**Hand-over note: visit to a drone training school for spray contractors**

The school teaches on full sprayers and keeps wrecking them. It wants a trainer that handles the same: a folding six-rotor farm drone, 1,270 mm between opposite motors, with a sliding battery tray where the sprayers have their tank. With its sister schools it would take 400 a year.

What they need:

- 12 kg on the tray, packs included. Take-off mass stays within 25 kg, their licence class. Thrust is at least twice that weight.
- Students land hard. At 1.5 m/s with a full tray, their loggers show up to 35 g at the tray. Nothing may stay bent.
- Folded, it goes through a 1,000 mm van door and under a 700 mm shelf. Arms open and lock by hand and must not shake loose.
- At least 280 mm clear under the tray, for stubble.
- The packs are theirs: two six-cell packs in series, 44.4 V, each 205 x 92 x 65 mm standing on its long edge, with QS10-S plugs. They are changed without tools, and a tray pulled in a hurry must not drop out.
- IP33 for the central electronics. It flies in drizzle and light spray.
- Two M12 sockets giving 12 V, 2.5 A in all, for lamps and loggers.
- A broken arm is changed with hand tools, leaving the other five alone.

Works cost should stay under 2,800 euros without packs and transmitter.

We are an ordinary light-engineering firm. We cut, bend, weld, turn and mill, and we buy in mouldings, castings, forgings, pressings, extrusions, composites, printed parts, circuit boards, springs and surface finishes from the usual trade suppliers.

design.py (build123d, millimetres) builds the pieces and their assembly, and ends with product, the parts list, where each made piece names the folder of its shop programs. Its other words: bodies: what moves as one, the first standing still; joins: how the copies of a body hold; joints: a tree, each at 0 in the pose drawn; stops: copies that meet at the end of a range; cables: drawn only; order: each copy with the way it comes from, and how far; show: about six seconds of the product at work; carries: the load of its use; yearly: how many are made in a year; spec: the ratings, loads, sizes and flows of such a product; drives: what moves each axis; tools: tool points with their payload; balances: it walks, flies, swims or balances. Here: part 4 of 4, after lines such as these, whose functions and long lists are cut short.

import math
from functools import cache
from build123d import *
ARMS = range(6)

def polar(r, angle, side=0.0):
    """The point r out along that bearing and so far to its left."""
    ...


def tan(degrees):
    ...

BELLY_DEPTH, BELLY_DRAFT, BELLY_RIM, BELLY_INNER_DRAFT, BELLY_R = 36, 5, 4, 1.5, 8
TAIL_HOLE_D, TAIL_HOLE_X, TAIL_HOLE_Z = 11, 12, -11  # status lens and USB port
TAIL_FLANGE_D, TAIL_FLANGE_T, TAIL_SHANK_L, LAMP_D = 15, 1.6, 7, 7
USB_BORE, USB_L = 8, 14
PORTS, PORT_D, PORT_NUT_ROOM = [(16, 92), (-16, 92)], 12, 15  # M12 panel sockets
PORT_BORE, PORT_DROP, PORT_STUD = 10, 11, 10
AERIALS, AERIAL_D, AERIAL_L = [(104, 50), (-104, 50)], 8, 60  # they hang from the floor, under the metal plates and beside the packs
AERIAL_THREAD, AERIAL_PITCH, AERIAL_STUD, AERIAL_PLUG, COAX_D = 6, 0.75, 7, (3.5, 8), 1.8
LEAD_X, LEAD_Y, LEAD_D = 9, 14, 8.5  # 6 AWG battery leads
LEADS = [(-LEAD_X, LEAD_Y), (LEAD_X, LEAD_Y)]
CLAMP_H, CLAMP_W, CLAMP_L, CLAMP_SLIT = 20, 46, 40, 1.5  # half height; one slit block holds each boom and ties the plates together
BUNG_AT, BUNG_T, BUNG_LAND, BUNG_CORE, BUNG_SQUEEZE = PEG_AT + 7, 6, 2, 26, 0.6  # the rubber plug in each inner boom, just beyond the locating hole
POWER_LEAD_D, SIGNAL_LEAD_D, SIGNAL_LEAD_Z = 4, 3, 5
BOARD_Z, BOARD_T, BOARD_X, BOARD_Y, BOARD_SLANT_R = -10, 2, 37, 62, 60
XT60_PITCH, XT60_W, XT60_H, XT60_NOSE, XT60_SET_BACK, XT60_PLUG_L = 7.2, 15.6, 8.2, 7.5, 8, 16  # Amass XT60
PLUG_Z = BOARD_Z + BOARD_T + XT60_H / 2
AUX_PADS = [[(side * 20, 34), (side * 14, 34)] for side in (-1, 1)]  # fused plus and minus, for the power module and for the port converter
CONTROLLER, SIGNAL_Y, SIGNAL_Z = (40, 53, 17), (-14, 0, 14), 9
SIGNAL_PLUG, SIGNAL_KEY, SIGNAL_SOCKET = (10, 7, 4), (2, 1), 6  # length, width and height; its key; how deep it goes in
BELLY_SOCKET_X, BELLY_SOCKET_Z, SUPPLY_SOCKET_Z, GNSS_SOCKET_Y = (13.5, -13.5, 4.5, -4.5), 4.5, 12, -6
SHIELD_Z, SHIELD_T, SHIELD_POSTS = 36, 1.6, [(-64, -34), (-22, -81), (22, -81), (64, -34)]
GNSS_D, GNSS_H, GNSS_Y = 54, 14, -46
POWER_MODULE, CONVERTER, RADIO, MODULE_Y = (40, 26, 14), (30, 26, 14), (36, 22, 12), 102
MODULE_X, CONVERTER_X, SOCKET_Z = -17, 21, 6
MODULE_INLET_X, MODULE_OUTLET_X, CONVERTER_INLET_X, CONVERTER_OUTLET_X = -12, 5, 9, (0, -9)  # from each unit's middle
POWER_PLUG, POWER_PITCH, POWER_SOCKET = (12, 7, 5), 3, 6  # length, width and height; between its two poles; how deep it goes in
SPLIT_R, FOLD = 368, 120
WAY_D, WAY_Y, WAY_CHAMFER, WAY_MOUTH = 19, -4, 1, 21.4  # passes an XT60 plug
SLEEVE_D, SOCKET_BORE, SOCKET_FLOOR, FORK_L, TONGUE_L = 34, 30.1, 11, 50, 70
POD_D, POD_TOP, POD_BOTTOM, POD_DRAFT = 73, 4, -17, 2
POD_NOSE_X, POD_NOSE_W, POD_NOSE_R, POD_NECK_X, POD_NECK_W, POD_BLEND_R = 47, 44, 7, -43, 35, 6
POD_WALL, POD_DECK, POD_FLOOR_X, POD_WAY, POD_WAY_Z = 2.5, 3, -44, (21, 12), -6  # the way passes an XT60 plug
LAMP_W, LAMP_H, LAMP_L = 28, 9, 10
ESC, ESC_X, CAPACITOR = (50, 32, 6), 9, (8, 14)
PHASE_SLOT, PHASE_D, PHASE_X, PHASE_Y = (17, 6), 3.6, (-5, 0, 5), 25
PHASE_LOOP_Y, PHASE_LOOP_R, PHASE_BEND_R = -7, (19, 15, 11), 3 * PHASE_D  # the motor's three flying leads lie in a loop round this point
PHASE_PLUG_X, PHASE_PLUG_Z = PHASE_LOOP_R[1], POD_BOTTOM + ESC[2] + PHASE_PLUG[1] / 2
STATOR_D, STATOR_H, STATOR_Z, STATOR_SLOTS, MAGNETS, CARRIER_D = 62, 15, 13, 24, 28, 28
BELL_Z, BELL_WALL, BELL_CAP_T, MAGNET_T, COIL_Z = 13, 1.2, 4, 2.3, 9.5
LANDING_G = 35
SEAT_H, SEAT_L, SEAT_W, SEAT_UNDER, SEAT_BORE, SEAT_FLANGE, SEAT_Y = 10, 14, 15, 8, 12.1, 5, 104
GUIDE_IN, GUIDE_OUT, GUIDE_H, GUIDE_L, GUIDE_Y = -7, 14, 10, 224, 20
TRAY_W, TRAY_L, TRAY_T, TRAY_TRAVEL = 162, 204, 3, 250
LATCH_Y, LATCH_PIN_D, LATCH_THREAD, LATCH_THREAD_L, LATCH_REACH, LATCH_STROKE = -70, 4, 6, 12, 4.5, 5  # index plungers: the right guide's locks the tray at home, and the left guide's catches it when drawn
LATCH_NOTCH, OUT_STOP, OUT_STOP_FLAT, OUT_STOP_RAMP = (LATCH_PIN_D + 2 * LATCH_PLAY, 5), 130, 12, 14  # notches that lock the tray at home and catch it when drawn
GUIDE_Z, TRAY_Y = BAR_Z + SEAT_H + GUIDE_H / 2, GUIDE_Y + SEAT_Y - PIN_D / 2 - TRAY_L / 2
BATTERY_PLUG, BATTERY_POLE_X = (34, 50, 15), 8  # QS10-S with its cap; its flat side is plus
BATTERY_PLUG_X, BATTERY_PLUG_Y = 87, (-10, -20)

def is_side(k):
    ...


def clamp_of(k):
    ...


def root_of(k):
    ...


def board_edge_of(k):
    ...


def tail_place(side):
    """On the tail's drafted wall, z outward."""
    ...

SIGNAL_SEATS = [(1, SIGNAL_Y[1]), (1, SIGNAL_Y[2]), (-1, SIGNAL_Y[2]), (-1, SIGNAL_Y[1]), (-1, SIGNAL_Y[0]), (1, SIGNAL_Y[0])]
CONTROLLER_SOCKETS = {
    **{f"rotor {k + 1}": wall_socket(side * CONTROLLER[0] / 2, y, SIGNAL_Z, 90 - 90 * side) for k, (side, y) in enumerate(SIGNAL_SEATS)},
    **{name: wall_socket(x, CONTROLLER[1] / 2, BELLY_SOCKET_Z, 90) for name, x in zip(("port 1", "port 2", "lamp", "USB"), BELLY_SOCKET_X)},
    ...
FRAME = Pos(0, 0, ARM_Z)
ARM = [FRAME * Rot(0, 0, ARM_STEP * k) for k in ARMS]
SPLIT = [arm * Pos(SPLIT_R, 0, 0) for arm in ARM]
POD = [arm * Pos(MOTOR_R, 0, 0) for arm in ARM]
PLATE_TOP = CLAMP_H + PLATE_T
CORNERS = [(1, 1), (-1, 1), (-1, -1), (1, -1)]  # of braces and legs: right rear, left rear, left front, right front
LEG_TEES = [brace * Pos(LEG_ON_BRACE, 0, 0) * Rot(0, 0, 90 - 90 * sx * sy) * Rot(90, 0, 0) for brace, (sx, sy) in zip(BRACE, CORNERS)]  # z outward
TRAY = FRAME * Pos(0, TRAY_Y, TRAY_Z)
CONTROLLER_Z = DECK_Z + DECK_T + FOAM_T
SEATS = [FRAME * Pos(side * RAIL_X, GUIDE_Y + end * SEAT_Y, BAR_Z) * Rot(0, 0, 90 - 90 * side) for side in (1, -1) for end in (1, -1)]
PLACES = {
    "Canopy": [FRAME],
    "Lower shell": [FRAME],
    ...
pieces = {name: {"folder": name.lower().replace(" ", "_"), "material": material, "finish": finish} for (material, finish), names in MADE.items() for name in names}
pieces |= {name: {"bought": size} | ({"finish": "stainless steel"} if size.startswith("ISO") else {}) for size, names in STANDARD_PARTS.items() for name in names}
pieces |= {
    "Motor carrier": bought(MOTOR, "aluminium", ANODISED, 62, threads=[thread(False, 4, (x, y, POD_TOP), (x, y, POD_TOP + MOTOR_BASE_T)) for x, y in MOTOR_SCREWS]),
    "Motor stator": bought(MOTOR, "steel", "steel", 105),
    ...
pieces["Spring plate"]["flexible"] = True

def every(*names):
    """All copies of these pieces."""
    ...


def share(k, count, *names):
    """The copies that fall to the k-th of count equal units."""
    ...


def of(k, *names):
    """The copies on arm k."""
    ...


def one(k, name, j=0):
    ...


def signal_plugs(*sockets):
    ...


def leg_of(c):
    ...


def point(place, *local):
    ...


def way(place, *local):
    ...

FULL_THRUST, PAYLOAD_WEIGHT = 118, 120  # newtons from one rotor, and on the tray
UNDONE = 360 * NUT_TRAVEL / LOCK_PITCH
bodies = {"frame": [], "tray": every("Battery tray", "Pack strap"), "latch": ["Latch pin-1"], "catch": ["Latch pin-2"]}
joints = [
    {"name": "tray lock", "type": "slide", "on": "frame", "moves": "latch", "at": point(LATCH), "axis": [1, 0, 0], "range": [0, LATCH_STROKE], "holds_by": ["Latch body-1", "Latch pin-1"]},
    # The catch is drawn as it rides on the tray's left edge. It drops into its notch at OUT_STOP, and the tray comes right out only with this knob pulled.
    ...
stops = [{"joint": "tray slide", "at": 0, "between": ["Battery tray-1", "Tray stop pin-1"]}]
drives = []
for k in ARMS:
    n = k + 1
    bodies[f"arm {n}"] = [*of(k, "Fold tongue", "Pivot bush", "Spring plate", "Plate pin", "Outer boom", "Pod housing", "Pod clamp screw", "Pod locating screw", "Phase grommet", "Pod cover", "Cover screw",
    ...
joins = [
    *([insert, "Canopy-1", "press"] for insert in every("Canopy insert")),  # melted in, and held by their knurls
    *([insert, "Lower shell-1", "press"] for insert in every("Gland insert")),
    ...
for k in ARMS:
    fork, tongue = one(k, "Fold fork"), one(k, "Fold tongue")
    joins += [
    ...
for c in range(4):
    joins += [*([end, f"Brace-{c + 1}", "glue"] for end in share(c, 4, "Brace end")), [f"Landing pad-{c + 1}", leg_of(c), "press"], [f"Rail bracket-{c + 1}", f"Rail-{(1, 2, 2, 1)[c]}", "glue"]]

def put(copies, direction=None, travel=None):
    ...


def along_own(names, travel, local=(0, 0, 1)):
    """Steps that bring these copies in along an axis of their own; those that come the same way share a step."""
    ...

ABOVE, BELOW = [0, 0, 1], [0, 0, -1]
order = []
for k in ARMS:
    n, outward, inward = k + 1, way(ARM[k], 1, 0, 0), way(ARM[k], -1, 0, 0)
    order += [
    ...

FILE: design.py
order += [
    {"group": "board", "steps": [put("Distribution board-1"), put(every("Pod socket", "Spare socket"), ABOVE, 15)]},
    {"group": "top", "steps": [put("Top plate-1"), put(every("Standoff"), BELOW, 20), put(every("Standoff screw"), ABOVE, 15),
                               put(every("Shield spacer"), ABOVE, 20), put(share(1, 2, "Shield screw"), BELOW, 15)]},
    {"group": "belly", "steps": [
        put("Lower shell-1"), put(every("Outside port", "Aerial", "Gland insert"), BELOW, 20), put(every("Port nut", "Aerial nut"), ABOVE, 60), put(every("Port cap"), BELOW, 15),
        *along_own(every("Status lens", "Status lamp", "USB port"), 25), *along_own(every("USB cap"), 15)]},
    {"group": "canopy", "steps": [put("Canopy-1"), put(every("Canopy insert"), BELOW, 30)]},
    {"group": "tray", "steps": [put("Battery tray-1"), {"put": every("Pack strap"), "in_place": "threaded"}]},
]
for c in range(4):
    order += [{"group": f"brace {c + 1}", "steps": [put(f"Brace-{c + 1}"), *along_own(share(c, 4, "Brace end"), 25, (-1, 0, 0)), put(share(c, 4, "Brace pin"), ABOVE, 25)]}]
gear = [put("@rack")]
for name, side, corners in (("right", 0, (0, 3)), ("left", 1, (1, 2))):
    steps = [put(f"Skid-{side + 1}")]
    gear.append(put(f"@{name} runner", [1 - 2 * side, 0, 0], 30))
    for c in corners:
        end = [0, CORNERS[c][1], 0]
        order.append({"group": f"leg {c + 1}", "steps": [put(leg_of(c)), {"put": [f"Landing pad-{c + 1}"], "along": leg_of(c)}]})
        steps += [put(f"Skid coupler-{c + 1}", end, 35), put(f"@leg {c + 1}", end, 35), *along_own(share(c, 4, "Skid bolt"), 40), *along_own(share(c, 4, "Skid nut"), 15)]
        # The bolts through both tubes locate each tee, which is closed before the next is begun.
        gear += [*along_own([f"Bar clamp right-{c + 1}"], 20), *along_own(share(4 + c, 8, "Tee lug bolt", "Tee bolt"), 40),
                 *along_own([f"Bar clamp left-{c + 1}"], 25), *along_own(share(4 + c, 8, "Tee lug nut", "Tee nut"), 12)]
    order.append({"group": f"{name} runner", "steps": steps})
for c in range(4):
    outer, inner = share(c, 4, "Leg tee")
    gear += [*along_own([outer], 20), *along_own(share(c, 8, "Tee lug bolt", "Tee bolt"), 40), put(f"@brace {c + 1}", way(LEG_TEES[c], 0, 0, -1), 30),
             *along_own([inner], 25), *along_own(share(c, 8, "Tee lug nut", "Tee nut"), 12)]
INLET_PLUGS, OUTLET_PLUGS = share(0, 2, "Power plug"), share(1, 2, "Power plug")
BELLY_PLUGS = [*signal_plugs("port 1", "port 2", "lamp", "USB"), *OUTLET_PLUGS, *every("Aerial plug")]
order += [
    {"group": "rack", "steps": [
        put(every("Rail")), put(every("Guide seat")[0::2], [0, 1, 0], 60), put(every("Guide seat")[1::2], [0, -1, 0], 100),
        *along_own(every("Guide bolt"), 30), *along_own(every("Guide nut"), 15),
        put(every("Tray guide"), ABOVE, 20), put(every("Guide screw", "Tray stop pin"), ABOVE, 25), *along_own(every("Latch body", "Latch pin"), 25),
        put(share(0, 2, "Rail bracket"), [0, 1, 0], 20), put(share(1, 2, "Rail bracket"), [0, -1, 0], 20),
        put("Crossbar-1", [0, 1, 0], 20), put("Crossbar-2", [0, -1, 0], 20), *along_own(every("Bracket screw"), 35)]},
    # The braces set the saddles' stations and roll before these meet the booms.
    {"group": "landing gear", "steps": [*gear, put(every("Arm saddle"), ABOVE, 20), put(every("Brace screw"), BELOW, 25)]},
    put("Bottom plate-1"), *(step for k in ARMS for step in (put(f"@clamp {k + 1}", ABOVE, 20), put(of(k, "Foot screw"), BELOW, 20))),
    put(every("Deck bolt"), BELOW, 25), put(every("Board spacer"), ABOVE, 20), put("@board", ABOVE, 50), put(every("Deck spacer"), ABOVE, 20),
    put("@top", ABOVE, 60), put(every("Head screw"), ABOVE, 20),
    # Each arm is pushed into the finished frame as far as its clamp's lip, clocked and clamped; it comes out the same way.
    *(step for k in ARMS for step in (put(f"@arm {k + 1}", way(ARM[k], 1, 0, 0), CLAMP_L + 5), put(of(k, "Locating screw"), ABOVE, 20), put(of(k, "Clamp bolt"), ABOVE, 40))),
    # Each pod plug goes down through its bay in the hatch, and the service loops of its leads are tucked in behind it.
    *({"put": of(k, "Pod plug"), "path": [[v * (XT60_NOSE + 1) for v in way(ARM[k], 1, 0, 0)], [0, 0, 2 * CLAMP_H]]} for k in ARMS),
    put(every("Frame damper"), ABOVE, 30), put("Controller deck-1", ABOVE, 20), put(every("Deck screw"), ABOVE, 20),
    put("Controller pad-1", ABOVE, 30), put("Flight controller-1", ABOVE, 30), put(every("Power module", "Port converter", "Radio receiver"), ABOVE, 25),
    *along_own([plug for plug in every("Signal plug") if plug not in BELLY_PLUGS] + INLET_PLUGS, SIGNAL_PLUG[0]),
    put("Shield board-1", ABOVE, 20), put(share(0, 2, "Shield screw"), ABOVE, 15), put("Satellite receiver-1", ABOVE, 20),
    # The battery plugs pass the window in the lower shell, and the shell's eight leads come up through the frame, as it goes on.
    put("@belly", BELOW, 60), put(every("Shell screw"), BELOW, 30), put("Lead gland-1", BELOW, 20), put(every("Gland screw"), BELOW, 25), *along_own(BELLY_PLUGS, SIGNAL_PLUG[0]),
    put(every("Side seal", "End seal"), ABOVE, 60), put("@canopy", ABOVE, 70), put(every("Canopy screw"), BELOW, 65),
    put("@landing gear", BELOW, 30), put(every("Arm strap"), ABOVE, 30), put(every("Strap screw"), ABOVE, 25),
    put("@tray", [0, -1, 0], TRAY_TRAVEL) | {"aside": {"Latch pin-1": [LATCH_STROKE, 0, 0]}}, put(every("Battery plug"), ABOVE, 20),
    *(put(f"@propeller {k + 1}", ABOVE, 25) for k in ARMS), put(every("Hub screw"), ABOVE, 30),
]

# ---------------------------------------------------------------- cables
# Rails:
#   44.4 V: two six-cell packs in series on the two QS10-S plugs (180 A for good, 400 A at the peak), 6 AWG silicone leads to the distribution board.
#     The six drives take 68 A hovering at 25 kg, 168 A at their rating, and 342 A for seconds at their peak.
#     The packs are the pilot's own; the craft lands when their voltage falls. The drives have no fuse, since one that blew would drop it; each speed controller limits its own current.
#     Plus and minus run side by side all the way, so that their fields largely cancel at the compass; the flight controller takes out the rest by the throttle.
#   5 V 3 A: the power module, behind the board's fuse F1. It feeds only the flight controller, and measures the battery's voltage.
#   12 V 3 A: the port converter, behind the board's fuse F2. Each of its two outlets has an electronic fuse, so that a short at one port reaches neither the other nor the flight controller.
#     F1 and F2 are 5 A ceramic cartridges that break 10 kA at 125 V DC; the packs drive 1.3 to 2.5 kA into a short.
# Loads:
#   motors 1 to 6: three phases, 28 A and 57 A at the peak, by flying leads of 80 to 110 mm and an MR60 pair (60 A) from the 80 A speed controller in the same pod; no brake, no encoder.
#   speed controllers 1 to 6: two 12 AWG leads from the board's XT60 outlets J1 to J6 (60 A), and a signal lead from the flight controller.
#     Behind its plug each 12 AWG lead has a service loop of 80 mm, so that the plug lifts out of the hatch without drawing on the boom.
#     The three lie in the boom as a loose twist, which gives 50 mm where the fold takes 38 and draws them back as it opens. A braided sleeve guards them in the fold.
#   pod lamps: 5 V from their speed controllers.
#   flight controller: 5 V 0.7 A from the power module, on two 1 A contacts for each pole and one for the sense; it feeds and reads satellite receiver, radio receiver, status lamp and USB port.
#     Each of its 13 leads has a keyed plug and lies in a slack bow, which leaves the deck free to float.
#   radio receiver: two aerials under the shell, one on each side, by coaxial leads.
#   outside ports: 12 V by a 20 AWG pair and a 5 A plug each from the port converter; the lead from the flight controller carries only the bus.
# There is no stop button: the pilot disarms by radio, then pulls a battery plug.
X, Y, Z = (1, 0, 0), (0, 1, 0), (0, 0, 1)
MINUS_Y, MINUS_Z = (0, -1, 0), (0, 0, -1)
TWIST_R, TWIST_PITCH, TWIST_FROM, BUNDLE_R, FOLD_SLEEVE_D, FOLD_SLEEVE_L = 9, 80, 72, 2.5, 10, 64
LOOP_R, LOOP_LEAN, LOOP_PITCH, LOOP_SET_BACK = 13, 35, 6, 18  # the service loops lean apart, to stay under the top plate; at a slanted boom they stand so far before its clamp


def via(spot, direction, place=FRAME, body="frame"):
    return [body, point(place, *spot), way(place, *direction)]


def cable(d, colour, *through):
    return {"d": d, "finish": f"{colour} rubber", "through": list(through)}


def twisted(place, body, start, quarters, phase):
    """Stations of a lead that winds along a boom."""
    slope = 2 * math.pi * TWIST_R / TWIST_PITCH
    return [via((start + q * TWIST_PITCH / 4, *polar(TWIST_R, phase + 90 * q)), (1, *polar(slope, phase + 90 * q + 90)), place, body) for q in range(quarters + 1)]


def bent(d, *corners):
    """A black lead that runs from corner to corner, in bends of a little over three diameters."""
    corners, radius = [Vector(corner) for corner in corners], 3.3 * d
    ways = [(b - a).normalized() for a, b in zip(corners, corners[1:])]
    stations = [(corners[0], ways[0])]
    for corner, before, after in zip(corners[1:], ways, ways[1:]):
        reach = radius * tan(before.get_angle(after) / 2)
        middle = corner + (after - before).normalized() * (math.hypot(radius, reach) - radius)
        stations += [(corner - before * reach, before), (middle, before + after), (corner + after * reach, after)]
    return cable(d, "black", *(via(*station) for station in [*stations, (corners[-1], ways[-1])]))


def service_loop(k, pole):
    """Stations of a power lead from its plug's back, once round, to the plug in the boom."""
    back, y = board_edge_of(k) + XT60_PLUG_L, pole * XT60_PITCH / 2
    start = back if is_side(k) else clamp_of(k) - CLAMP_L / 2 - LOOP_SET_BACK
    stations = [] if is_side(k) else [((back, y, PLUG_Z), X)]
    for turn in range(0, 361, 45):
        cos, sin = polar(LOOP_R, turn)
        (up, aside), (rising, leaving) = polar(LOOP_R - cos, LOOP_LEAN), polar(sin, LOOP_LEAN)
        stations.append(((start + sin, y + pole * (aside + LOOP_PITCH * turn / 360), PLUG_Z + up), (cos, pole * (leaving + LOOP_PITCH / math.tau), rising)))
    stations += [((root_of(k) + BUNG_AT + end * BUNG_T / 2, y, PLUG_Z), X) for end in (-1, 1)]
    return [via(*station, ARM[k]) for station in stations]


def phase_loop(k, x, radius):
    """Stations of a motor lead: down through the grommet, and round the loop on the controller to the plug."""
    floor, off = POD_BOTTOM + ESC[2] + PHASE_D / 2, Vector(x, PHASE_Y - PHASE_LOOP_Y)
    touch = math.degrees(math.atan2(off.Y, off.X) + math.acos(radius / off.length))
    ahead = Vector(polar(1, touch + 90))
    stations = [((x, PHASE_Y, z), MINUS_Z) for z in (COIL_Z, floor + PHASE_BEND_R)]
    for dip in (45, 90):
        cos, sin = polar(1, dip)
        stations.append((Vector(x, PHASE_Y, floor + PHASE_BEND_R * (1 - sin)) + ahead * PHASE_BEND_R * (1 - cos), ahead * sin - Vector(Z) * cos))
    for angle, z in ((touch, floor), (200, floor), (240, floor), (300, (floor + PHASE_PLUG_Z) / 2), (360, PHASE_PLUG_Z)):
        stations.append((Vector(*polar(radius, angle), z) + Vector(0, PHASE_LOOP_Y), (*polar(1, angle + 90), 0.2 if floor < z < PHASE_PLUG_Z else 0)))
    return [via(*station, POD[k], f"arm {k + 1}") for station in stations]


def through_fold(k, y, z):
    """Stations on both sides of the split, so far off the middle of the cable way."""
    return [*(via((x, WAY_Y + y, z), X, SPLIT[k]) for x in (-FOLD_SLEEVE_L / 2, -SOCKET_FLOOR - 2)),
            *(via((x, WAY_Y + y, z), X, SPLIT[k], f"arm {k + 1}") for x in (SOCKET_FLOOR + 2, FOLD_SLEEVE_L / 2))]


def through_arm(k, phase, pod_y):
    """From the inner boom through the fold to the speed controller; phase: where the lead lies in the sleeve."""
    arm, end = f"arm {k + 1}", ESC_X - ESC[0] / 2
    return [*twisted(SPLIT[k], "frame", -TWIST_FROM - 1.75 * TWIST_PITCH, 7, phase + 45), *through_fold(k, *polar(BUNDLE_R, phase)), *twisted(SPLIT[k], arm, TWIST_FROM, 5, phase + 45),
            *(via((x, pod_y, POD_WAY_Z), X, POD[k], arm) for x in (POD_FLOOR_X - 6, POD_FLOOR_X + 5)), via((end, pod_y, POD_BOTTOM + ESC[2] / 2), X, POD[k], arm)]


def plug_of(socket, way_in=-1):
    """The back of the plug in one of the flight controller's sockets."""
    return via((0, 0, SIGNAL_PLUG[0] - SIGNAL_SOCKET), (0, 0, way_in), FRAME * Pos(0, 0, CONTROLLER_Z) * CONTROLLER_SOCKETS[socket])


def power_plug(n, way_in=-1, pole=0):
    """The back of a power plug, or of one of its poles."""
    return via((pole * POWER_PITCH / 2, 0, POWER_PLUG[0] - POWER_SOCKET), (0, 0, way_in), PLACES["Power plug"][n])


cables = []
for k in ARMS:
    arm, (side, y) = f"arm {k + 1}", SIGNAL_SEATS[k]
    for pole, colour, phase in ((1, "red", 330), (-1, "black", 210)):
        cables.append(cable(POWER_LEAD_D, colour, *service_loop(k, pole), *through_arm(k, phase, -pole * 5)))
    fore = math.copysign(1, y)
    bow = [via((side * 38, fore * 28, 22), (0, fore, -0.2)), via((74, 0, 10), (1, 0, -0.3), ARM[k])] if y else [via((side * 46, 0, 15), (side, 0, -1))]
    cables.append(cable(SIGNAL_LEAD_D, "white", plug_of(f"rotor {k + 1}", 1), *bow,
                        *(via((r, 0, SIGNAL_LEAD_Z), X, ARM[k]) for r in (root_of(k) - 3, root_of(k) + BUNG_AT + BUNG_T / 2)), *through_arm(k, 90, 0)))
    cables.append(cable(FOLD_SLEEVE_D, "black", *through_fold(k, 0, 0)))
    for x, radius, colour in zip(PHASE_X, PHASE_LOOP_R, ("blue", "yellow", "orange")):
        cables.append(cable(PHASE_D, colour, *phase_loop(k, x, radius)))
    cables.append(cable(2, "black", *(via((x, 0, POD_BOTTOM + ESC[2] / 2), X, POD[k], arm) for x in (ESC_X + ESC[0] / 2, POD_NOSE_X + 1 - LAMP_L))))

MODULE_FACE, MODULE_Z, LIE_Z = MODULE_Y - POWER_MODULE[1] / 2, PLATE_TOP + SOCKET_Z, GUIDE_Z + GUIDE_H / 2 + BATTERY_PLUG[2] / 2
PLUG_BACK_Y, PORT_TOP = MODULE_FACE + POWER_SOCKET - POWER_PLUG[0], PORT_STUD - BELLY_DEPTH
GNSS_LEAD_Z, GNSS_PLUG_Z = SHIELD_Z + SHIELD_T + 8, CONTROLLER_Z + CONTROLLER[2] + SIGNAL_PLUG[0] - SIGNAL_SOCKET
LOOP_Z = -77  # the battery leads pass over the packs
LEFT_MINUS, LEFT_PLUS, RIGHT_MINUS, RIGHT_PLUS = [(side * BATTERY_PLUG_X + pole * BATTERY_POLE_X, y + BATTERY_PLUG[1] / 2, LIE_Z) for side, y in zip((-1, 1), BATTERY_PLUG_Y) for pole in (-1, 1)]
for n, side in enumerate((-1, 1)):
    for (x, y), pole, colour in zip(AUX_PADS[n], (side, -side), ("red", "black")):
        cables.append(cable(2, colour, *(via((x, y, z), Z) for z in (BOARD_Z + BOARD_T, 0)), via((side * 28 + pole * POWER_PITCH / 2, 56, MODULE_Z), Y), power_plug(n, pole=pole)))
for n, side in enumerate((1, -1)):
    (x, y), outlet, (aerial_x, aerial_y) = PORTS[n], CONVERTER_X + CONVERTER_OUTLET_X[n], AERIALS[n]
    cables += [
        cable(3, "black", *(via((x, y - 2, z), Z) for z in (PORT_TOP, -16)), via((x, 76, -2), (0, -1, 0.1)), via((side * 15, 52, 9), (0, -1, 1)), plug_of(f"port {n + 1}")),
        bent(3, (outlet, PLUG_BACK_Y, MODULE_Z), (outlet, 58, MODULE_Z + 3 * n), (side * 20, 58, 6), (x, y + 2, 6), (x, y + 2, PORT_TOP)),
        bent(COAX_D, (aerial_x, aerial_y, AERIAL_STUD - BELLY_DEPTH), (aerial_x, aerial_y, PLATE_TOP + 2), (side * 90, 28, PLATE_TOP + 2), (side * 90, -34, PLATE_TOP + 2),
             (side * 36, -MODULE_Y, MODULE_Z), (side * (RADIO[0] + AERIAL_PLUG[1]) / 2, -MODULE_Y, MODULE_Z)),
    ]
cables += [
    cable(3, "grey", via((MODULE_X + MODULE_OUTLET_X, MODULE_FACE, MODULE_Z), MINUS_Y), via((-17, 60, MODULE_Z), (0.2, -1, 0)), plug_of("supply")),
    cable(3, "grey", via((0, RADIO[1] / 2 - MODULE_Y, MODULE_Z), Y), via((13, -60, 26), Y), plug_of("radio")),
    bent(2.5, *((x, y, GNSS_LEAD_Z) for x, y in ((GNSS_D / 2, GNSS_Y), (40, GNSS_Y), (40, GNSS_SOCKET_Y), (0, GNSS_SOCKET_Y))), (0, GNSS_SOCKET_Y, GNSS_PLUG_Z)),
    *(cable(3, "black", via((0, 0, -depth), MINUS_Z, FRAME * tail_place(side)), via((side * TAIL_HOLE_X, 130, -6), (0, -1, 0.2)), via((side * 5, 60, 13), (0, -1, 0.25)), plug_of(socket))
      for side, depth, socket in ((1, TAIL_SHANK_L + 5, "lamp"), (-1, USB_L, "USB"))),
    bent(LEAD_D, (*LEADS[0], BOARD_Z), (*LEADS[0], LOOP_Z), (-122, 108, LOOP_Z - 6), (-122, 116, LIE_Z), (LEFT_MINUS[0], 60, LIE_Z), LEFT_MINUS),
    bent(LEAD_D, (*LEADS[1], BOARD_Z), (*LEADS[1], LOOP_Z), (-116, 118, LOOP_Z - 6), (-114, 126, LIE_Z), (-56, 82, LIE_Z), (0, 104, LIE_Z), (RIGHT_PLUS[0], 70, LIE_Z), RIGHT_PLUS),
    bent(LEAD_D, LEFT_PLUS, (LEFT_PLUS[0], 63, LIE_Z), (0, 94, LIE_Z), (RIGHT_MINUS[0], 66, LIE_Z), RIGHT_MINUS),
]

def on_all(*moves):
    return {name.format(k + 1): value for k in ARMS for name, value in moves}


show = [
    {"move": on_all(("rotor {}", 1800)), "seconds": 2.5, "steady": True},
    {"move": on_all(("lock {}", UNDONE), ("blade {}a", 85), ("blade {}b", -85)) | {"tray lock": LATCH_STROKE}, "seconds": 1},
    {"move": on_all(("fold {}", FOLD)) | {"tray slide": OUT_STOP}, "seconds": 1.2},
    {"move": on_all(("fold {}", 0)) | {"tray slide": 0}, "seconds": 1},
    {"move": on_all(("lock {}", 0), ("blade {}a", 0), ("blade {}b", 0)) | {"tray lock": 0}, "seconds": 0.8},
]

product = {
    "name": "Folding six-rotor farm drone, 1270 mm, with battery tray",
    "yearly": 400,
    "pieces": pieces,
    "bodies": bodies,
    "joins": joins,
    "joints": joints,
    "stops": stops,
    "drives": drives,
    "tools": [{"on": "Battery tray-1", "at": point(TRAY, 0, 0, TRAY_T), "payload_kg": 12}],
    "balances": True,
    "cables": cables,
    "order": order,
    "show": show,
    "carries": [{"on": ["Battery tray-1"], "newtons": PAYLOAD_WEIGHT}],
    "spec": {"grams": 9500, "volts": 44.4, "ip": 33,
             "loads": [*({"on": seat, "newtons": LANDING_G * PAYLOAD_WEIGHT / len(SEATS), "way": BELOW, "at": point(place, 0, 0, SEAT_H)} for seat, place in zip(every("Guide seat"), SEATS)),
                       *({"on": one(k, "Motor carrier"), "newtons": FULL_THRUST, "way": ABOVE, "at": point(POD[k], 0, 0, STATOR_Z)} for k in (0, 1))]},
}
